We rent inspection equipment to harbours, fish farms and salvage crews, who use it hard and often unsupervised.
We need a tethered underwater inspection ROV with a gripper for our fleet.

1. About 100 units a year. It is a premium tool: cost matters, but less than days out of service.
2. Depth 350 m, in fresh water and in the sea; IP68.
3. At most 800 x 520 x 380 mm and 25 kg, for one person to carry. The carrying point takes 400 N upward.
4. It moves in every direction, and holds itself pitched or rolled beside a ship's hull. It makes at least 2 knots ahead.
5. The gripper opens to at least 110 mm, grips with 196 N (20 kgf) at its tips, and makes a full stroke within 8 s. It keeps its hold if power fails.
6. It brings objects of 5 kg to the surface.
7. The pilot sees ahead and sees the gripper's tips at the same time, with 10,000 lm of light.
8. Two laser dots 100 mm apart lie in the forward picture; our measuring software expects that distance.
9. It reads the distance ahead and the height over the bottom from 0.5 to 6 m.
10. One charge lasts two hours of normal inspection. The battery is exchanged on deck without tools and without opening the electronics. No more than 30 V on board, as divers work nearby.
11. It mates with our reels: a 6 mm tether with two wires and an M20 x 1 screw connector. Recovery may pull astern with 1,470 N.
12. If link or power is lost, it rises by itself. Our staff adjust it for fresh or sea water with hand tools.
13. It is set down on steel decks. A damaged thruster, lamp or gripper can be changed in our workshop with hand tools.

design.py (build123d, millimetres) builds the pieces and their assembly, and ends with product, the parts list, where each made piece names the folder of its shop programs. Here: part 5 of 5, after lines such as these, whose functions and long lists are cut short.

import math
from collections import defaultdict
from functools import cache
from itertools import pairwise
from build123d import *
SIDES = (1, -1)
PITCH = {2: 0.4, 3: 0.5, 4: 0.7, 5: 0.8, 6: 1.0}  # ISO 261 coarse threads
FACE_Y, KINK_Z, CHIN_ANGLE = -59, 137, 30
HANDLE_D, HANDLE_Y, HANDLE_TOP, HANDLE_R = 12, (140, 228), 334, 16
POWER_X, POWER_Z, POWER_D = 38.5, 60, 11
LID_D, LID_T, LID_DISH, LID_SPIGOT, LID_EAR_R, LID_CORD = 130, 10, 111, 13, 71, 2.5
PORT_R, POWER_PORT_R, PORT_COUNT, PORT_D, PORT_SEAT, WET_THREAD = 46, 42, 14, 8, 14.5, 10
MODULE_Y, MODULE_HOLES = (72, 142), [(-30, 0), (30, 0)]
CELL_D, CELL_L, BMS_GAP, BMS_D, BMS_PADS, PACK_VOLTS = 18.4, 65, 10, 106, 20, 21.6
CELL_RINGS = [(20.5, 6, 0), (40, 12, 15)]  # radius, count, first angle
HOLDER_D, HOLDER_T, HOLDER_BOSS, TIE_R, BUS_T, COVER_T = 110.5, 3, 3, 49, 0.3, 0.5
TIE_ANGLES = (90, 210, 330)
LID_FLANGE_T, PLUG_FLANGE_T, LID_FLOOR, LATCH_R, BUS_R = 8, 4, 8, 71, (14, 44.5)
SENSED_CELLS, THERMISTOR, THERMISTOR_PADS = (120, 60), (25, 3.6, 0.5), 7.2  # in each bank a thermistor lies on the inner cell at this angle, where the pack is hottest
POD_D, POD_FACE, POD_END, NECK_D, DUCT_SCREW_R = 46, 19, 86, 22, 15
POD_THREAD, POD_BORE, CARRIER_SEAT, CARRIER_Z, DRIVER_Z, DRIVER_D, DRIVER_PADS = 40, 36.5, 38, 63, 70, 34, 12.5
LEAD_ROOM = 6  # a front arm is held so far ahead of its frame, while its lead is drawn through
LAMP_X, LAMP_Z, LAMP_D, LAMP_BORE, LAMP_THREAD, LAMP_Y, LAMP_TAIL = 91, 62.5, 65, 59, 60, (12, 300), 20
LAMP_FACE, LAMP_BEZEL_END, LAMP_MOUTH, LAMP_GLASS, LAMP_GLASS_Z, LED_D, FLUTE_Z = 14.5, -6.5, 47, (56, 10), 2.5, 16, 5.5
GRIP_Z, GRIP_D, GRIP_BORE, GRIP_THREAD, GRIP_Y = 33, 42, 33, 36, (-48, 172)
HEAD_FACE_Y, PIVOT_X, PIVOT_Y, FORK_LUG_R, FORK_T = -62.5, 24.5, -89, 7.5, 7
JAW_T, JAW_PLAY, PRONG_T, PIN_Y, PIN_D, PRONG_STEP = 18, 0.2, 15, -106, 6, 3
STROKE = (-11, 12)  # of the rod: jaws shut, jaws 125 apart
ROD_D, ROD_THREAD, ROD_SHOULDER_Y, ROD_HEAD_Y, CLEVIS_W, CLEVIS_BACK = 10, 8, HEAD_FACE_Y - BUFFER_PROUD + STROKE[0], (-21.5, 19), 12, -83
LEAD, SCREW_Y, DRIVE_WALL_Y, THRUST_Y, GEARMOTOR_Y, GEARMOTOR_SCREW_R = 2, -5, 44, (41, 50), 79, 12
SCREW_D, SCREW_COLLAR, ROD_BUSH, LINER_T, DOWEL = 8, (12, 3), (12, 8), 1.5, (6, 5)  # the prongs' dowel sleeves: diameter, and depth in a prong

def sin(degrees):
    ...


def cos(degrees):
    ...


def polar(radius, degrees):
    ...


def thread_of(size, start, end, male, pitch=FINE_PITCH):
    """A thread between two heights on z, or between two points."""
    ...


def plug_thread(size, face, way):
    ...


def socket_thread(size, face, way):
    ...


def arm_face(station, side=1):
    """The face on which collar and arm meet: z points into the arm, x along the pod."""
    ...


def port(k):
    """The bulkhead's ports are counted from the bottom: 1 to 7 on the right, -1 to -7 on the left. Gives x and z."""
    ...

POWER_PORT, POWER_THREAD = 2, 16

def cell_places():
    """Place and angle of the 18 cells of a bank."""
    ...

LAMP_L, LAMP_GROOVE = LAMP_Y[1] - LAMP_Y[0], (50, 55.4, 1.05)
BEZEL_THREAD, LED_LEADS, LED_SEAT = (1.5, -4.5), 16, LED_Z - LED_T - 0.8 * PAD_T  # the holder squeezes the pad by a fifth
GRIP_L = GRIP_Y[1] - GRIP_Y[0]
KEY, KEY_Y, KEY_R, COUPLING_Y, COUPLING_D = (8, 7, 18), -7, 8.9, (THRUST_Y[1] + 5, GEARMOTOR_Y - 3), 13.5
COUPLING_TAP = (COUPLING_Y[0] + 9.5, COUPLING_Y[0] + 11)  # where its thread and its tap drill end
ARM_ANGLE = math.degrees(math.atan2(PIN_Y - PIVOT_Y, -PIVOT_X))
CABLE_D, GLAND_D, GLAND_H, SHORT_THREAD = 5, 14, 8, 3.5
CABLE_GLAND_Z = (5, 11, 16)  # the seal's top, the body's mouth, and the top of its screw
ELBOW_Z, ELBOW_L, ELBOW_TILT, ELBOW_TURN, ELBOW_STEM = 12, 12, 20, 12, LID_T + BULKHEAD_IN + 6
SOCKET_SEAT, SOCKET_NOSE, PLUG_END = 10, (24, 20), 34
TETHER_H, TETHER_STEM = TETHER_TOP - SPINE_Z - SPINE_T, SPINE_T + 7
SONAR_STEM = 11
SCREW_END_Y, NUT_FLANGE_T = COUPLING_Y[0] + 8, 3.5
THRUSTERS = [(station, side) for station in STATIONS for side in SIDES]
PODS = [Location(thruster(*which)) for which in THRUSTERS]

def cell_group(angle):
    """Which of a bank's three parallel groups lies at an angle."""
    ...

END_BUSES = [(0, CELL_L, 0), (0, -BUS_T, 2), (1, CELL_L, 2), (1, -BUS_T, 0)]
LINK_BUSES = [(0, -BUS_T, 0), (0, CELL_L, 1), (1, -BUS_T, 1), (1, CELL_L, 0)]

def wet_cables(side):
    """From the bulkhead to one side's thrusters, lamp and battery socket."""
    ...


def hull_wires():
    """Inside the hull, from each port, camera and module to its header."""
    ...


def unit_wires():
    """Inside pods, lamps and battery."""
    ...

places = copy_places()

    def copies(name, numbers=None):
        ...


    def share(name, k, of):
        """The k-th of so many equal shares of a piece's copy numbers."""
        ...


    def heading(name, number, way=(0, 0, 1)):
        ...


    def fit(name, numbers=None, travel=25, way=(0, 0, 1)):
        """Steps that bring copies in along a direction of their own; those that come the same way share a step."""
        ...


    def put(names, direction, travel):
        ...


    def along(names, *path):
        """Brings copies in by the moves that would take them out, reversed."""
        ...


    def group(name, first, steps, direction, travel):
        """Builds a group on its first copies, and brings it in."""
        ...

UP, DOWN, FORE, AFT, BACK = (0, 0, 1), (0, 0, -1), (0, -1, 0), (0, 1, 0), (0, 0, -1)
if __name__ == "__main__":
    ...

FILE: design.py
    def thruster_steps(k):
        cap, propeller, n = [k] if k <= 4 else [k - 4], "Right propeller" if k % 2 else "Left propeller", [k]
        axis, lid = heading("Pod", k), "Pod cap" if k <= 4 else "Pod dome"
        bearing = lambda end, way, travel: put([f"{end} bearing outer-{k}", f"{end} bearing inner-{k}"], heading("Pod", k, way), travel)
        return [
            *(step for name in ("Shaft seal", "Backing washer", "Outer seal") for step in fit(name, n, 15, BACK)),
            *group(f"motor {k}", copies("Stator carrier", n), [
                *fit("Shaft thrust seat", n, 35, BACK), *fit("Stator", n, 25, BACK),
                # Both bearings and the runner are pressed on the shaft while its ends are free to stand on an anvil; the whole then slides into carrier and pod
                *group(f"shaft {k}", copies("Propeller shaft", n), [*bearing("Front", BACK, 65), *fit("Rotor", n, 35), *bearing("Rear", UP, 15), *fit("Shaft thrust runner", n, 10)], heading("Pod", k, BACK), 35),
            ], axis, 135),
            # The lead's cores are drawn up through the carrier's notch and soldered on the driver's upper face while the pod is open
            *put(copies("Collar", n), axis, 70), *fit("Short penetrator", n, 30), *fit("Collar screw", share("Collar screw", k, 6)), *fit("Motor driver", n), *fit("Driver screw", n),
            *group(f"cap {k}", copies(lid, cap), [*fit("Pod ring", n, 20, BACK), *(fit("Pod button", n, 10) + fit("Cap stud", n, 10) if k <= 4 else [])], axis, 25),
            *fit("Drive pin", n, 15, BACK), *group(f"duct {k}", copies("Duct", n), fit("Duct skirt", n, 45, BACK), heading("Pod", k, BACK), 65), *fit("Duct screw", share("Duct screw", k, 6), 15),
            *fit(propeller, [(k + 1) // 2], 50, BACK), *fit("Propeller washer", n), *fit("Propeller nut", n),
        ]

    def mount_thruster(k, arm, *path):
        """Front and middle thrusters come with their arms."""
        inward = tuple(arm_face(*THRUSTERS[k - 1]).z_dir)
        steps = thruster_steps(k) + (put([arm], inward, 20) + fit("Arm screw", share("Arm screw", k, 6), 60) + (fit("Grommet", [k], 10) if k > 2 else []) if arm else [])
        return [{"group": f"thruster {k}", "steps": [{"put": [f"Pod-{k}"]}, *steps]}, *along([f"@thruster {k}"], *path)]

    def lamp_steps(k):
        n, outboard = [k], (SIDES[k - 1], 0, 0)
        head = [
            *fit("Thermal pad", n), *fit("LED", n), *fit("LED holder", n), *fit("Holder screw", share("Holder screw", k, 2)), *fit("Reflector", n), *fit("Glass gasket", n), *fit("Glass ring", n), *fit("Lamp glass", n), *fit("Lamp bezel", n),
            *fit("Driver spacer", n), *fit("Driver pad", n), *fit("Lamp driver", n), *fit("Lamp screw", n), *fit("Tube ring", [2 * k - 1], 15),
        ]
        return [
            *put([f"Lamp ring-{2 * k - 1}"], FORE, 75), *put([f"Lamp ring-{2 * k}"], AFT, 65),
            # Head and penetrator are screwed home with their leads loose, and these are plugged together through the tube's open tail
            *group(f"lamp head {k}", copies("Lamp head", n), head, FORE, 20), *fit("Penetrator", [2 + k]), *fit("Lamp plug", n, 60),
            *group(f"lamp tail {k}", copies("Lamp tail", n), fit("Tube ring", [2 * k], 15, BACK), AFT, 20),
            *group(f"skid {k}", copies("Skid", n), [*fit("Skid insert", share("Skid insert", k, 2), 10), *fit("Bumper", n), *fit("Bumper screw", share("Bumper screw", k, 2))], outboard, 30), *fit("Skid screw", share("Skid screw", k, 2), 15),
        ]

    def bank_steps(k):
        plates = [step for name, rows in (("End bus", END_BUSES), ("Link bus", LINK_BUSES)) for n, (bank, z, _) in enumerate(rows, 1) if bank == k - 1 for step in put([f"{name}-{n}"], AFT if z > 0 else FORE, 10)]
        return group(f"bank {k}", [f"Cell holder-{2 * k - 1}"], [*put(copies("Cell", share("Cell", k, 2)), AFT, 70), *fit("Thermistor", [k], 3, (-1, 0, 0)), *put([f"Cell holder-{2 * k}"], AFT, 40), *plates, *(put(["Bus cover-1"], AFT, 10) if k == 1 else [])], FORE, 20)

    elbow_x = port(POWER_PORT)[0]
    order = [
        *group("chassis", ["Hull-1"], [
            *put(["Middle frame-1"], FORE, 105), *put(["Front float-1"], FORE, 95), *group("bow", ["Front frame-1"], fit("Grommet", [1, 2], 10), FORE, 15),
            *put(["Middle float-1"], AFT, 90), *put(["Bilge float-1"], AFT, 70), *put(["Bulkhead frame-1"], AFT, 15), *put(["Bay float-1"], AFT, 10),
            *group("bulkhead", ["Bulkhead-1"], [*fit("Lid ring", [3], 20, BACK), *fit("Lid ring", [4], 20, BACK), *fit("Tray pin", None, 10), *fit("Cable gland", range(1, 13))], AFT, 30), *fit("Lid screw", range(5, 9)),
            *group("battery bay", ["Battery frame-1"], [*put(["Rear float-1"], FORE, 10), *put(["Tail float-1"], AFT, 10)], UP, 200),
            *group("spine", ["Spine-1"], [*fit("Tether socket", None, 20), *fit("Tether nut", None, 10), *put(["Spine float-1"], DOWN, 10)], UP, 40), *fit("Spine screw"),
            *group("front sonar", ["Sonar bracket-1"], [*fit("Sonar", [1]), *fit("Sonar nut", [1])], UP, 20), *fit("Bracket screw"),
            *group("stern", ["Rear frame-1"], [*put(["Right rear arm-1", "Left rear arm-1"], FORE, 20), *fit("Rear arm screw"), *fit("Battery rail", None, 10, BACK)], AFT, 100), *put(["Tow post-1"], UP, 10), *fit("Post screw", None, 45), *fit("Toe screw", None, 45),
        ], UP, 180),
        *fit("Keel screw"),
        # Every unit is mounted while the hull is open, and the bare end of its lead is threaded to the bulkhead and through its gland
        *(step for k in (1, 2) for step in mount_thruster(k, f"Front arm-{k}", (0, -LEAD_ROOM, 0), (0, 0, 100))), *fit("Foot screw", None, 70),
        *mount_thruster(3, "Right middle arm-1", (90, 0, 0)), *mount_thruster(4, "Left middle arm-1", (-90, 0, 0)), *fit("Ear screw", None, 100),
        *(step for k in (5, 6) for step in mount_thruster(k, None, arm_face(*THRUSTERS[k - 1]).z_dir * -60)), *fit("Arm screw", range(9, 13), 20), *fit("Grommet", [5, 6], 10),
        # The elbows come up through the lower shell and the rear float's trenches; a tube spanner tightens their nuts through the hull
        *(step for k, side in enumerate(SIDES, 1) for step in along([f"Power elbow-{k}"], (0, 80, 0), (side * (POWER_X - 1 - elbow_x), 0, 0), (0, 0, -110))), *fit("Elbow nut", None, 190),
        *group("belly", ["Belly-1"], [*fit("Sonar", [2]), *fit("Sonar nut", [2]), *fit("Strain relief", None, 14), *fit("Belly float", None, 80)], DOWN, 90), *fit("Belly screw", None, 55),
        *(step for k in (1, 2) for step in group(f"lamp {k}", [f"Lamp tube-{k}"], lamp_steps(k), DOWN, 110)), *fit("Hanger screw", None, 18), *fit("Ring screw", None, 27),
        *group("gripper", ["Gripper tube-1"], [
            *group("gripper drive", ["Drive housing-1"], [
                *fit("Thrust seat", [1], 80), *fit("Thrust seat", [2], 35, BACK), *fit("Thrust runner", [1], 80), *fit("Thrust runner", [2], 35, BACK),
                *fit("Coupling", None, 30, BACK), *put(["Gearmotor-1", "Gearmotor shaft-1"], AFT, 20), *fit("Gearmotor screw", None, 120),
                *group("push rod", ["Push rod-1"], [*put(["Lead nut-1"], AFT, 30), *fit("Nut screw"), *put(["Lead screw-1"], AFT, 30)], FORE, 105), *put(["Cross pin-1"], UP, 25), *fit("Set screw", None, 15), *put(["Guide key-1"], UP, 15),
            ], FORE, 205),
            *group("gripper head", ["Gripper head-1"], [*(step for k in (1, 2, 3) for step in fit("Rod ring", [k], 20, BACK)), *fit("Gripper ring", [1], 20, BACK),
                                                        *fit("Rod bush", None, 50), *fit("Front buffer", None, 40), *fit("Rear buffer", None, 10, BACK)], FORE, 60),
            # The lead is plugged into the motor; the tail is slid along it and screwed home, and only then is its gland tightened
            *fit("Motor plug", None, 30), *group("gripper tail", ["Gripper tail-1"], [*fit("Gripper ring", [2], 20, BACK), *fit("Cable gland", [13])], AFT, 20), *fit("Gland screw", [13], 10),
            *put(["Clevis-1"], FORE, 15),
            *group("right jaw", ["Right jaw-1"], [*fit("Jaw bush", [1]), *fit("Slot liner", [1])], (1, 0, 0), 60),
            *group("left jaw", ["Left jaw-1"], [*fit("Jaw bush", [2]), *fit("Slot liner", [2]), *fit("Prong dowel", None, 30), *put(["Upper prong-1"], UP, 10), *put(["Lower prong-1"], DOWN, 10), *fit("Prong screw", None, 50)], (-1, 0, 0), 60),
            *fit("Pivot screw", None, 40), *fit("Clevis pin", None, 40), *fit("Clevis nut", None, 10),
        ], DOWN, 70), *put(["Gripper strap-1"], DOWN, 25), *fit("Clamp screw", None, 30),
        # With hatch floats and battery out, a 12 mm crow's-foot spanner tightens the glands
        *fit("Gland screw", range(1, 13), 10),
        # Tray and nose come out again with only bezel, tower, upper front shell and laser yoke off
        *group("electronics", ["Tray-1"], [
            *fit("Standoff", None, 12, BACK), *put(["Video computer-1", "Tether modem-1"], DOWN, 10), *fit("Module screw"), *fit("Main board", None, 10), *fit("Board screw", None, 10),
        ], FORE, 260), *fit("Tray screw", None, 260),
        {"group": "nose", "steps": [
            {"put": ["Front lid-1"]}, *fit("Lid ring", [1], 20, BACK), *fit("Lid ring", [2], 20, BACK), *fit("Penetrator", [1, 2]), *fit("Depth sensor"), *fit("Vent plug"), *fit("Head ring"),
            *group("camera head", ["Camera head-1"], [step for name in ("Camera", "Lens", "Window ring", "Window", "Window frame", "Window screw") for step in fit(name, None, 45)], FORE, 10), *fit("Head screw", None, 15), *put(["Nose float-1"], UP, 80),
        ]},
        *along(["@nose"], (0, -LID_SPIGOT - 0.3, 0), (0, 0, 20), (0, -3, 0), (0, 0, 140)), *fit("Lid screw", [1, 2], 50), *fit("Lid screw", [3, 4], 18),
        *group("lasers", ["Laser yoke-1"], [*fit("Laser", None, 35, BACK), *fit("Laser screw", None, 10)], UP, 20), *fit("Yoke screw", None, 15),
        *put(["Right hatch float-1", "Left hatch float-1"], UP, 90),
        *group("upper front shell", ["Upper front shell-1"], [step for hand, side in zip(("Right", "Left"), SIDES) for step in along([f"{hand} wing float-1"], (-side * 56, 0, 0), (0, 0, -80))], UP, 130),
        *put(["Upper rear shell-1"], UP, 140), *fit("Shell screw", None, 50), *fit("Bridge screw"),
        *group("tower", ["Tower-1"], put(["Tower float-1"], DOWN, 60), UP, 80),
        *group("tower top", ["Lattice-1"], [
            *fit("Handle", None, 10), *fit("Handle screw"),
            *group("tower nose", ["Tower nose-1"], [*put(["Sonar cover-1"], FORE, 50), *fit("Nose screw", [3, 4])], DOWN, 10), *fit("Nose screw", [1, 2]),
        ], UP, 70), *fit("Lattice screw", None, 70), *fit("Tether cap", None, 20),
        *group("tow eye", ["Tow plate-1"], fit("Tow loop", None, 10), AFT, 10), *fit("Tow screw"),
        *put(["Bezel-1"], (0, -cos(CHIN_ANGLE / 4), -sin(CHIN_ANGLE / 4)), 70), *fit("Bezel screw", None, 30),
        *group("battery", ["Battery lid-1"], [
            *fit("Lid ring", [7], 25, BACK), *fit("Lid ring", [8], 25, BACK), *fit("Relief valve"), *fit("Tie rod", None, 25, BACK), *fit("Tie spacer", None, 165),
            # The pack's leads are soldered on the board's open rear face. The sockets come from outside, and their pins enter the board's receptacles
            *group("pack", ["Battery board-1"], [*fit("Power receptacle"), *bank_steps(1), *bank_steps(2)], FORE, 160), *fit("Tie nut"), *fit("Power socket", None, 30), *fit("Socket screw"), *put(["Battery tube-1"], FORE, 180),
            *group("battery plug", ["Battery plug-1"], [*fit("Lid ring", [5], 25, BACK), *fit("Lid ring", [6], 25, BACK), *fit("Bulkhead float")], FORE, 30), *fit("Tube screw", None, 15),
            *fit("Rear cap", None, 35), *fit("Cap screw", None, 45), *fit("Strap", None, 45), *fit("Strap screw", None, 35),
        ], AFT, 230), *fit("Latch screw", None, 50),
        *fit("Anode"), *fit("Anode screw"), *fit("Trim weight"), *fit("Trim screw"),
        *(step for k in (1, 2) for step in put([f"Power plug-{k}", f"Plug collar-{k}"], AFT, 40)),
    ]
    order[:0] = [{"put": ["Keel-1"]}, *put(["Gripper saddle-1"], DOWN, 10), *fit("Saddle screw"), *put(["Lower rear shell-1"], UP, 20), *put(["Lower front shell-1"], UP, 120), *fit("Floor screw")]

    ALUMINIUM, STAINLESS, BLACK, BRIGHT = "aluminium 6061-T6", "stainless steel 316", "#1b1b1d paint", "polished aluminium"
    made = [
        ("PA12", BLACK, ["Upper front shell", "Upper rear shell", "Lower front shell", "Lower rear shell", "Bezel", "Tower", "Tower nose", "Sonar cover", "Belly", "Rear cap", "Strap", "Right propeller", "Left propeller"]),
        ("PP-GF30", "#1b1b1d plastic", ["Duct", "Duct skirt"]),
        ("PC-ABS V0", "grey plastic", ["Cell holder"]),
        ("foam", "dark grey paint", ["Front float", "Middle float", "Rear float", "Tail float", "Tower float", "Bilge float", "Bay float", "Bulkhead float", "Belly float", "Nose float",
                                     "Right wing float", "Left wing float", "Right hatch float", "Left hatch float", "Spine float"]),
        (ALUMINIUM, "black anodised", [
            "Keel", "Spine", "Front frame", "Middle frame", "Bulkhead frame", "Battery frame", "Rear frame", "Tow post", "Hull", "Front lid", "Bulkhead", "Camera head", "Laser yoke", "Window frame", "Battery tube", "Battery plug", "Battery lid",
            "Pod", "Pod button", "Pod dome", "Collar", "Front arm", "Right middle arm", "Left middle arm", "Right rear arm", "Left rear arm", "Lamp head", "Lamp bezel", "Lamp tube", "Lamp tail", "Lamp ring",
            "Gripper head", "Gripper tube", "Gripper tail", "Right jaw", "Left jaw", "Upper prong", "Lower prong", "Gripper saddle", "Gripper strap"]),
        (ALUMINIUM, BRIGHT, ["Pod cap", "Reflector"]),
        (ALUMINIUM, "aluminium", ["Stator carrier", "Drive housing"]),
        ("aluminium 5052-H32", "black anodised", ["Lattice", "Sonar bracket"]),
        ("aluminium 5052-H32", "aluminium", ["Tray"]),
        (STAINLESS, "polished stainless steel", ["Handle", "Tow plate", "Tow loop", "Propeller shaft", "Push rod", "Coupling", "Clevis"]),
        (STAINLESS, "stainless steel", ["Trim weight", "Backing washer"]),
        ("stainless steel 420", "stainless steel", ["Slot liner"]),
        ("acetal (POM)", "black plastic", ["Skid", "Bumper", "Battery rail"]),
        ("PET", "white plastic", ["Bus cover"]),
        ("steel DC01", "nickel", ["End bus", "Link bus"]),
        ("FR4", "green plastic", ["Main board", "Motor driver", "Lamp driver", "Battery board"]),
    ]
    standard = {
        "ISO4762 M3x6": ["Tray screw", "Board screw", "Driver screw"], "ISO4762 M3x8": ["Lamp screw"], "ISO4762 M3x10": ["Yoke screw", "Cap screw", "Duct screw", "Nut screw"], "ISO4762 M3x25": ["Strap screw"], "ISO4762 M3x40": ["Gearmotor screw"],
        "ISO4762 M4x6": ["Cap stud"], "ISO4762 M4x8": ["Bridge screw"], "ISO4762 M4x12": ["Shell screw", "Belly screw", "Head screw"], "ISO4762 M4x14": ["Spine screw", "Floor screw"], "ISO4762 M4x16": ["Lid screw", "Arm screw", "Bracket screw", "Toe screw"],
        "ISO4762 M4x20": ["Clamp screw"], "ISO4762 M4x25": ["Post screw", "Ear screw", "Foot screw"], "ISO4762 M4x40": ["Prong screw"], "ISO4762 M5x14": ["Trim screw"], "ISO4762 M5x16": ["Anode screw"], "ISO4762 M6x16": ["Handle screw"],
        "ISO7380 M3x6": ["Module screw"], "ISO7380 M4x10": ["Skid screw"], "ISO7380 M4x12": ["Hanger screw"], "ISO7380 M4x14": ["Bumper screw"], "ISO7380 M4x20": ["Collar screw", "Ring screw"], "ISO7380 M5x60": ["Lattice screw"],
        "ISO10642 M3x8": ["Window screw", "Tube screw", "Holder screw", "Socket screw"], "ISO10642 M4x16": ["Keel screw", "Saddle screw", "Tow screw", "Rear arm screw"], "ISO4026 M4x4": ["Set screw"], "ISO4026 M4x5": ["Laser screw"],
        "TAPPING 2.9x9.5": ["Nose screw"], "TAPPING 3.5x16": ["Bezel screw"], "ROD M4x165": ["Tie rod"], "STANDOFF M3x8": ["Standoff"], "INSERT M4x6": ["Skid insert"],
        "ISO4032 M4": ["Tie nut"], "ISO4035 M12x1": ["Sonar nut", "Tether nut"], "ISO7040 M5": ["Clevis nut"], "ISO7040 M6": ["Propeller nut"], "ISO7089 M6": ["Propeller washer"],
        "ISO2338 2x12": ["Drive pin"], "ISO2338 3x12": ["Cross pin"], "ISO2338 4x12": ["Tray pin"],
        "BEARING 688": ["Front bearing outer", "Front bearing inner"],
        "ORING 118x2.5": ["Lid ring"], "ORING 62x2": ["Head ring"], "ORING 26x1.5": ["Window ring"], "ORING 38.5x1.5": ["Pod ring"], "ORING 50x2": ["Glass ring"], "ORING 58.5x1.5": ["Tube ring"],
        "ORING 34.5x1.5": ["Gripper ring"], "ORING 10x1.5": ["Rod ring"],
    }
    GEARMOTOR, LEAD_SCREW, THRUST_BEARING = "planetary gear motor 32 mm, 24 V 40 W, 51:1, 2.2 N m, with 2-pin header", "lead screw Tr8x2 with flanged bronze nut, fixed end with collar 12, journal 8 and M8x1", "thrust ball bearing F8-16M"
    CABLE_GLAND = "compression cable penetrator M10x1 with O-ring, for 3.5 to 5 mm cable, 50 bar, hard anodised"
    POWER_SOCKET = "underwater flange socket 32x32 with pin tails and board receptacle, 2 poles of 40 A and 2 for signals"
    SHOULDER_SCREW = "low-head shoulder screw 6x25, M5, 17-4 PH stainless"
    REAR_BEARING, SHAFT_THRUST = "ball bearing MR137, 7x13x4, C3 play", "thrust ball bearing F6-12M"  # the latter takes the sea's 176 N on the shaft and the thrust, a tenth of its static rating
    POWER_PLUG, MOTOR = "underwater power plug, 2 poles of 40 A and 2 for signals, with locking collar", "frameless brushless outrunner motor 2820, 24 V 120 W, 150 rpm/V"
    units = {  # name as sold, material, finish, grams
        "Rotor": (MOTOR, "steel", "steel", 62),
        "Stator": (MOTOR, "copper", "copper", 68),
        "Shaft seal": ("spring-energised rotary shaft seal 8x16x4, PTFE, 50 bar", "PTFE", "black plastic", 1.2),
        "Outer seal": ("spring-energised rotary shaft seal 8x18x4, PTFE, 50 bar", "PTFE", "black plastic", 1.6),  # in tandem with the former, with grease between them
        "Rear bearing outer": (REAR_BEARING, "steel", "steel", 1.2),
        "Rear bearing inner": (REAR_BEARING, "steel", "steel", 0.8),
        "Shaft thrust seat": (SHAFT_THRUST, "steel", "steel", 1),
        "Shaft thrust runner": (SHAFT_THRUST, "steel", "steel", 1),
        "Penetrator": ("potted cable penetrator M8x1x10, flange 14 with O-ring, hard anodised", "aluminium", "black anodised", 3),
        "Short penetrator": ("potted cable penetrator M8x1x3.5, flange 14 with O-ring, hard anodised", "aluminium", "black anodised", 3),
        "Cable gland": (CABLE_GLAND, "aluminium", "black anodised", 5),
        "Gland screw": (CABLE_GLAND, "aluminium", "black anodised", 2),
        "Power elbow": ("right-angle cable penetrator M16x1.5x20 with O-ring, 50 bar, moulded on its 11 mm cable", "rubber CR", "black rubber", 20),
        "Elbow nut": ("lock nut M16x1.5 for cable glands, 19 across flats", "brass", "nickel", 4),
        "Depth sensor": ("depth and temperature sensor, 50 bar, M8x1 with O-ring", STAINLESS, "stainless steel", 8),
        "Vent plug": ("screw plug M8x1 with collar, O-ring and 5 mm hexagon socket, hard anodised", "aluminium", "black anodised", 4),
        "Tether socket": ("underwater tether socket, stem M12x1 with flat, 2 poles", STAINLESS, "polished stainless steel", 85),
        "Tether cap": ("knurled sealing cap M20x1 for a tether socket", STAINLESS, "polished stainless steel", 35),
        "Power socket": (POWER_SOCKET, STAINLESS, "black plastic", 62),
        "Power receptacle": (POWER_SOCKET, "PA6", "black plastic", 5),
        "Thermistor": ("film thermistor 25x3.6, NTC 10k, with leads", "PET", "yellow plastic", 0.2),
        "Motor plug": ("keyed plug, 2 poles, 3 A", "PA6", "white plastic", 0.5),
        "Relief valve": ("pressure relief valve M10x1 with O-ring, opens at 0.5 bar, with vacuum test port", "aluminium", "black anodised", 8),
        "Latch screw": ("thumb screw M5x16 with flat knob", STAINLESS, "black plastic", 6),
        "Power plug": (POWER_PLUG, "rubber CR", "black rubber", 20),
        "Plug collar": (POWER_PLUG, "acetal (POM)", "#e01818 plastic", 9),
        "Sonar": ("range sonar 0.4 to 7 m, 5 V 0.5 W, M12x1 stem", "PVC", "black plastic", 25),
        "Laser": ("sealed laser pointer 10x30, 650 nm, 5 V 5 mW", "aluminium", "black anodised", 7),
        "Camera": ("camera module 4K, 1/2.3 inch, 5 V 2 W, M12x0.5 mount", "aluminium", "black plastic", 25),
        "Lens": ("lens M12x0.5, 166 degrees, f/2.5", "glass", "#6a3fd0 plastic", 6),
        "Window": ("sapphire dome port 18.5 mm with flange 32x3", "glass", "clear", 11),
        "Video computer": ("video computer module, 12 V 8 W", "aluminium", "aluminium", 70),
        "Tether modem": ("power-line modem module, 12 V 3 W", "aluminium", "aluminium", 55),
        "Cell": ("lithium-ion cell 18650, 3.6 V 3 Ah, nickel-plated steel can, with insulating ring", "steel", "green plastic", 47),
        "Tie spacer": ("spacer 8x4.2x10", "PA6", "white plastic", 0.5),
        "Driver spacer": ("spacer 6x3.2x2", "aluminium", "aluminium", 0.1),
        "Driver pad": ("thermal gap pad 28x6.5x2.3, 3 W/m K", "silicone", "grey rubber", 3.5),
        "Lamp plug": ("in-line plug and socket, 3 poles, 5 A", "PA6", "white plastic", 2),
        "LED": ("COB LED 28 mm, 15 V 40 W, 6000 lm", "aluminium", "#e6e012 plastic", 4),
        "LED holder": ("solderless holder for a 28 mm COB LED, 44 mm, with spring contacts", "PBT-GF30", "white plastic", 5),
        "Thermal pad": ("thermal pad 27x0.5, 12 W/m K", "silicone", "grey rubber", 1),
        "Lamp glass": ("toughened sight glass 56x10", "glass", "clear", 61),
        "Glass gasket": ("flat gasket 45.6x49.9x0.6, NBR with aramid fibre", "rubber NBR", "grey rubber", 0.4),  # the bezel squeezes it to 0.5
        "Gearmotor": (GEARMOTOR, "steel", "steel", 270),
        "Gearmotor shaft": (GEARMOTOR, "steel", "steel", 5),
        "Lead screw": (LEAD_SCREW, "stainless steel 304", "stainless steel", 26),
        "Lead nut": (LEAD_SCREW, "phosphor bronze", "bronze", 12),
        "Thrust seat": (THRUST_BEARING, "steel", "steel", 2),
        "Thrust runner": (THRUST_BEARING, "steel", "steel", 2),
        "Jaw bush": ("polymer plain bush 6x8x18", "acetal (POM)", "grey plastic", 0.6),
        "Rod bush": ("polymer plain bush 10x12x8", "acetal (POM)", "grey plastic", 0.4),
        "Front buffer": ("buffer ring 10.2x17x4, 90 Shore A", "rubber NBR", "black rubber", 0.7),
        "Rear buffer": ("buffer ring 12x22x4, 90 Shore A", "rubber NBR", "black rubber", 1.3),
        "Guide key": ("parallel key DIN 6885 A 8x7x18", STAINLESS, "stainless steel", 7),
        "Prong dowel": ("slotted spring dowel sleeve 6x27, light, for an M4 screw", STAINLESS, "stainless steel", 2.5),  # drawn without its slot
        "Pivot screw": (SHOULDER_SCREW, "stainless steel 420", "polished stainless steel", 8),
        "Clevis pin": (SHOULDER_SCREW, "stainless steel 420", "polished stainless steel", 8),
        "Grommet": ("split grommet for a 5 mm cable in a 10.5 mm hole", "rubber CR", "black rubber", 0.8),
        "Anode": ("sacrificial anode, aluminium-zinc-indium, disc 25x8", "aluminium", "aluminium", 10),  # on a bare seat; all screws and threads are bedded in anti-corrosion paste
        "Strain relief": ("split strain-relief grommet for an 11 mm cable in a 14 mm hole", "rubber CR", "black rubber", 1),
    }
    tapped_at = lambda size, holes, start, end: [thread_of(size, (x, y, start), (x, y, end), False, PITCH[size]) for x, y in holes]
    threads = {
        "Pod": [socket_thread(POD_THREAD, POD_END, -1)],
        "Pod cap": [plug_thread(POD_THREAD, POD_END, -1)],
        "Pod dome": [plug_thread(POD_THREAD, POD_END, -1)],
        "Lamp head": [plug_thread(LAMP_THREAD, -LAMP_Y[0], -1), thread_of(LAMP_THREAD, *BEZEL_THREAD, True)],
        "Lamp bezel": [thread_of(LAMP_THREAD, LAMP_BEZEL_END, BEZEL_THREAD[0], False)],
        "Lamp tube": [socket_thread(LAMP_THREAD, 0, 1), socket_thread(LAMP_THREAD, LAMP_L, -1)],
        "Lamp tail": [plug_thread(LAMP_THREAD, 0, -1)],
        "Gripper head": [plug_thread(GRIP_THREAD, 0, -1)],
        "Gripper tube": [socket_thread(GRIP_THREAD, 0, 1), socket_thread(GRIP_THREAD, GRIP_L, -1)],
        "Gripper tail": [plug_thread(GRIP_THREAD, 0, -1)],
        "Push rod": [thread_of(ROD_THREAD, -CLEVIS_BACK - 0.5, 2 - ROD_SHOULDER_Y, True)],
        "Clevis": [thread_of(ROD_THREAD, (0, ROD_SHOULDER_Y - PIN_Y, 0), (0, CLEVIS_BACK - PIN_Y, 0), False)],
        **{name: [thread_of(PORT_D, 0, -LID_T, True)] for name in ("Penetrator", "Depth sensor", "Vent plug")},
        "Short penetrator": [thread_of(PORT_D, 0, -SHORT_THREAD, True)],
        "Cable gland": [thread_of(WET_THREAD, 0, -LID_T, True), thread_of(WET_THREAD, CABLE_GLAND_Z[1], CABLE_GLAND_Z[0], False)],
        "Gland screw": [thread_of(WET_THREAD, CABLE_GLAND_Z[1], CABLE_GLAND_Z[0], True)],
        "Power elbow": [thread_of(POWER_THREAD, 2 - LID_T, -ELBOW_STEM, True, 1.5)],
        "Elbow nut": [thread_of(POWER_THREAD, 0, 4, False, 1.5)],
        "Relief valve": [thread_of(WET_THREAD, 0, -LID_T, True)],
        "Latch screw": [thread_of(5, 0, -16, True, PITCH[5])],
        "Tether socket": [thread_of(12, 0, -TETHER_STEM, True), thread_of(20, TETHER_H - 9, TETHER_H - 21, True)],
        "Tether cap": [thread_of(20, TETHER_H - 20, TETHER_H - 9, False)],
        "Power socket": [thread_of(SOCKET_NOSE[0], SOCKET_NOSE[1], SOCKET_SEAT, True, 1.5)],
        "Plug collar": [thread_of(SOCKET_NOSE[0], SOCKET_SEAT, SOCKET_NOSE[1], False, 1.5)],
        "Battery lid": tapped_at(4, [polar(TIE_R, angle) for angle in TIE_ANGLES], -LID_FLOOR, 7.5 - LID_FLOOR),
        "Sonar": [thread_of(12, 0, -SONAR_STEM, True)],
        "Camera": [thread_of(12, -6, -14, False, 0.5)],
        "Lens": [thread_of(12, -6, -14, True, 0.5)],
        "Video computer": tapped_at(3, MODULE_HOLES, 0, -6),
        "Tether modem": tapped_at(3, MODULE_HOLES, 0, -6),
        "Gearmotor": tapped_at(3, [(side * GEARMOTOR_SCREW_R, 0) for side in SIDES], 0, -6.5),
        "Lead screw": [thread_of(SCREW_D, -COUPLING_Y[0] + 1, -SCREW_END_Y, True)],
        "Coupling": [thread_of(SCREW_D, -COUPLING_Y[0], -COUPLING_TAP[0], False)],
        **{name: [thread_of(5, 0, -FORK_T, True, PITCH[5])] for name in ("Pivot screw", "Clevis pin")},
    }
    pieces = {name: {"folder": name.lower().replace(" ", "_"), "material": material, "finish": finish} for material, finish, names in made for name in names}
    pieces |= {name: {"bought": size} | ({} if size[:3] in ("ORI", "BEA") else {"material": STAINLESS, "finish": "stainless steel"}) for size, names in standard.items() for name in names}
    pieces |= {name: dict(zip(("bought", "material", "finish", "grams"), unit)) for name, unit in units.items()}
    for name in ("Bezel screw", "Shell screw", "Lattice screw", "Nose screw", "Cap screw", "Strap screw", "Cap stud", "Prong screw", "Hanger screw", "Ring screw", "Clamp screw", "Skid screw", "Bumper screw", "Duct screw", "Tow screw"):
        pieces[name]["finish"] = "blackened steel"
    for name, listed in threads.items():
        pieces[name]["threads"] = listed

    def joined(first, second, how):
        """Joins each copy of the second piece to its share of the first."""
        each = len(places[second]) / len(places[first]) if len(places[second]) > len(places[first]) else 1
        return [[f"{first}-{int(k // each) + 1}", copy, how] for k, copy in enumerate(copies(second))]

    welds = [[f"{name}-{n}", f"Cell-{bank * len(cell_places()) + k}", "weld"] for name, rows, span in (("End bus", END_BUSES, 1), ("Link bus", LINK_BUSES, 2))
             for n, (bank, _, first) in enumerate(rows, 1) for k, (_, angle) in enumerate(cell_places(), 1) if first <= cell_group(angle) < first + span]
    propellers = [f"{station} {'right' if side > 0 else 'left'} propeller" for station, side in THRUSTERS]
    jaw_range = [round(math.degrees(math.atan2(PIVOT_Y - PIN_Y + travel, PIVOT_X) - math.atan2(PIVOT_Y - PIN_Y, PIVOT_X)), 2) for travel in STROKE]
    ROD_RATED = 1800  # newtons; the gearmotor's 2.2 N m give 2500
    spin = lambda turns, signs: {name: 360 * turns * sign * side for name, sign, (_, side) in zip(propellers, signs, THRUSTERS)}

    product = {
        "name": "Six-thruster inspection ROV with gripper",
        "yearly": 100,
        "pieces": pieces,
        "bodies": {
            "frame": ["Keel-1"],
            **{name: [f"{piece}-{k}" for piece in ("Propeller shaft", "Rotor", "Front bearing inner", "Rear bearing inner", "Shaft thrust runner", "Drive pin", "Propeller washer", "Propeller nut")] + [f"{'Right' if k % 2 else 'Left'} propeller-{(k + 1) // 2}"]
               for k, name in enumerate(propellers, 1)},
            "push rod": ["Push rod-1", "Lead nut-1", "Guide key-1", "Clevis-1", "Clevis pin-1", "Clevis nut-1", *copies("Nut screw")],
            "lead screw": ["Lead screw-1", "Cross pin-1", "Coupling-1", "Gearmotor shaft-1", *copies("Set screw"), *copies("Thrust runner")],
            "right jaw": ["Right jaw-1", "Jaw bush-1", "Slot liner-1"],
            "left jaw": ["Left jaw-1", "Jaw bush-2", "Slot liner-2", "Upper prong-1", "Lower prong-1", *copies("Prong dowel"), *copies("Prong screw")],
        },
        # Screws without a lock nut go in with medium thread locker where they enter metal
        "joins": [
            *(join for seat, part in (("Pod", "Shaft seal"), ("Pod", "Outer seal"), ("Pod", "Stator carrier"), ("Pod cap", "Pod button"), ("Tray", "Standoff"),
                                      ("Propeller shaft", "Drive pin"), ("Coupling", "Cross pin"), ("Lead screw", "Cross pin"), ("Push rod", "Guide key"), ("Gripper head", "Rod bush"), ("Gripper head", "Front buffer"), ("Gripper head", "Rear buffer"),
                                      ("Left jaw", "Prong dowel"), ("Bulkhead", "Tray pin"), ("Belly", "Strain relief")) for join in joined(seat, part, "press")),
            *joined("Propeller shaft", "Front bearing inner", "press"), *joined("Propeller shaft", "Rear bearing inner", "press"), *joined("Propeller shaft", "Shaft thrust runner", "press"),
            *joined("Skid", "Skid insert", "press"),  # knurled, and set hot
            *([seat, grommet, "press"] for seat, grommet in zip(("Front frame-1", "Front frame-1", "Right middle arm-1", "Left middle arm-1", "Right rear arm-1", "Left rear arm-1"), copies("Grommet"))),  # rubber, a little over the hole's size and drawn as it sits
            *joined("Upper prong", "Prong dowel", "press"), *joined("Lower prong", "Prong dowel", "press"),
            ["Right jaw-1", "Jaw bush-1", "press"], ["Left jaw-1", "Jaw bush-2", "press"],
            ["Right jaw-1", "Slot liner-1", "glue"], ["Left jaw-1", "Slot liner-2", "glue"],
            *joined("Propeller shaft", "Rotor", "glue"), *joined("Stator carrier", "Stator", "glue"), *joined("Camera head", "Camera", "glue"),
            *([f"{frame} frame-1", f"{name} float-1", "glue"] for frame, name in (("Front", "Front"), ("Middle", "Middle"), ("Bulkhead", "Bay"), ("Battery", "Rear"), ("Battery", "Tail"))), ["Tower-1", "Tower float-1", "glue"],

            *(join for seat, part in (("Middle float", "Bilge float"), ("Camera head", "Nose float"), ("Battery plug", "Bulkhead float"), ("Belly", "Belly float"), ("Spine", "Spine float"),
                                      ("Upper front shell", "Right wing float"), ("Upper front shell", "Left wing float")) for join in joined(seat, part, "glue")),
            *joined("Pod", "Collar", "clamp"), *joined("Lamp tube", "Lamp ring", "clamp"), ["Gripper tube-1", "Gripper strap-1", "clamp"],
            ["Tow plate-1", "Tow loop-1", "weld"],  # TIG, from behind the plate
            *joined("Duct", "Duct skirt", "weld"),  # ultrasonic, under the lip
            *welds,  # resistance spot welds, both electrodes on the plate's side
            *([f"Cell holder-{2 * bank + end}", f"Cell-{k}", "glue"] for bank in (0, 1) for end in (1, 2) for k in share("Cell", bank + 1, 2)),  # with silicone
            ["End bus-1", "Bus cover-1", "glue"],
            *([f"Cell-{bank * len(cell_places()) + 1 + angle * CELL_RINGS[0][1] // 360}", f"Thermistor-{bank + 1}", "glue"] for bank, angle in enumerate(SENSED_CELLS)),  # with heat-conducting silicone
            *joined("Battery board", "Power receptacle", "solder"), *joined("Gearmotor", "Motor plug", "press"),
            *(["Rear float-1", f"{hand} hatch float-1", "rests"] for hand in ("Right", "Left")),
        ],
        "joints": [
            *({"name": name, "type": "hinge", "on": "frame", "moves": name, "at": list(PODS[k - 1].position), "axis": heading("Pod", k)} for k, name in enumerate(propellers, 1)),
            {"name": "grip", "type": "slide", "on": "frame", "moves": "push rod", "at": [0, HEAD_FACE_Y, GRIP_Z], "axis": list(FORE), "range": list(STROKE)},
            {"name": "lead screw", "type": "hinge", "on": "frame", "moves": "lead screw", "at": [0, THRUST_Y[1], GRIP_Z], "axis": list(FORE)},
            *({"name": name, "type": "hinge", "on": "frame", "moves": name, "at": [side * PIVOT_X, PIVOT_Y, GRIP_Z], "axis": [0, 0, side], "range": jaw_range} for name, side in (("right jaw", 1), ("left jaw", -1))),
        ],
        "loops": [{"between": [name, "push rod"], "type": "slot", "at": [0, PIN_Y, GRIP_Z + side * JAW_T / 4], "axis": list(UP), "along": [side * cos(ARM_ANGLE), sin(ARM_ANGLE), 0]} for name, side in (("right jaw", 1), ("left jaw", -1))],
        "couples": [{"follows": "lead screw", "drive": "grip", "ratio": -360 / LEAD, "between": ["Lead screw-1", "Lead nut-1"], "unit": True}],
        "stops": [{"joint": "grip", "at": end, "between": pair} for end, pair in zip(STROKE, (["Clevis-1", "Front buffer-1"], ["Push rod-1", "Rear buffer-1"]))],
        "drives": [
            *({"joint": name, "by": [f"Stator-{k}", f"Rotor-{k}"], "rated": 0.35, "peak": 0.5, "speed": 2700 * 6, "brake": False} for k, name in enumerate(propellers, 1)),
            {"joint": "grip", "by": ["Gearmotor-1", "Gearmotor shaft-1"], "rated": ROD_RATED, "peak": 2200, "speed": 4, "brake": False},
        ],
        "tools": [{"on": "Gripper head-1", "at": [0, -165, GRIP_Z], "payload_kg": 5}],
        # With its cables it weighs 19.0 kg and displaces 19.05 litres. In fresh water it hangs still with the four weights drawn, and is 1 N light without them;
        #   in sea water it takes four weights on each ear, on M5x30 screws. Moving weights between front and rear ears trims its pitch
        "balances": True,
        # Supply: 6S6P lithium-ion, 21.6 V, 18 Ah, 389 Wh. The battery board carries a 40 A fuse for each socket, the cell monitor and cut-off MOSFETs. It reads a thermistor on an inner cell of each bank:
        #   from 50 C it has the vehicle halve its power, at 60 C it cuts off, and it takes a charge only from 0 to 45 C;
        #   both 11 mm cables (2 x 6 mm2 and a data core each, 40 A) reach the main board through ports 2. A bridge in each plug wakes the pack, which then reports its charge through an optocoupler.
        # Drive rail, 21.6 V, 39 A rated and 55 A peak, a MOSFET and a fuse for each branch on the main board: six motor drivers (5.5 A, limited to 8 A; ports 4, 5, 6; 2 x 1 mm2 and a signal pair at 5 V),
        #   two lamp drivers (2.1 A, dimmed by their steady current, with a heat cut-out; ports 3) and the gripper's H-bridge (limited to 1.65 A, which is 2.2 kN in the rod; right port 1). No motor has a brake or an encoder:
        #   the controller stops the gripper by its current.
        # 12 V 2 A rail: video computer with both cameras, and tether modem (right port 7). 5 V 2 A rail: sonars (left ports 1 and 7), lasers.
        # 3.3 V rail: controller, motion sensor, depth sensor and leak probe. The probe, a felt pad on the hull's floor, is drawn as its header only
        # Stop: the operator's lock key, a lost tether link or a leak opens the drive rail's MOSFETs, and the vehicle should float up, for which its floats are still too small; pulling the two red plugs cuts everything and switches the pack off.
        "cables": [*wet_cables(1), *wet_cables(-1), *hull_wires(), *unit_wires()],
        "order": order,
        "show": [
            {"light": True, "seconds": 0.5},
            {"move": {**spin(3, (1, 1, 1, 1, -1, -1)), "grip": STROKE[1]}, "seconds": 2, "steady": True},
            {"move": {**spin(4, (1, 1, 1, 1, -1, -1)), "grip": STROKE[0]}, "seconds": 2},
            {"move": spin(1, (1, 1, 1, 1, -1, -1)), "seconds": 1.5, "steady": True},
        ],
        "spec": {
            "size": [700, 469, HANDLE_TOP], "grams": 20000, "volts": PACK_VOLTS, "ip": 68,
            "work": [{"drive": "grip", "by": "motor", "out": "right jaw", "travel": jaw_range[1] - jaw_range[0], "newtons": 196 * 115, "rated": ROD_RATED}],
            "loads": [{"on": "Tow loop-1", "newtons": 1470, "way": list(AFT)}, {"on": "Handle-1", "newtons": 400, "way": list(UP)}],
        },
    }
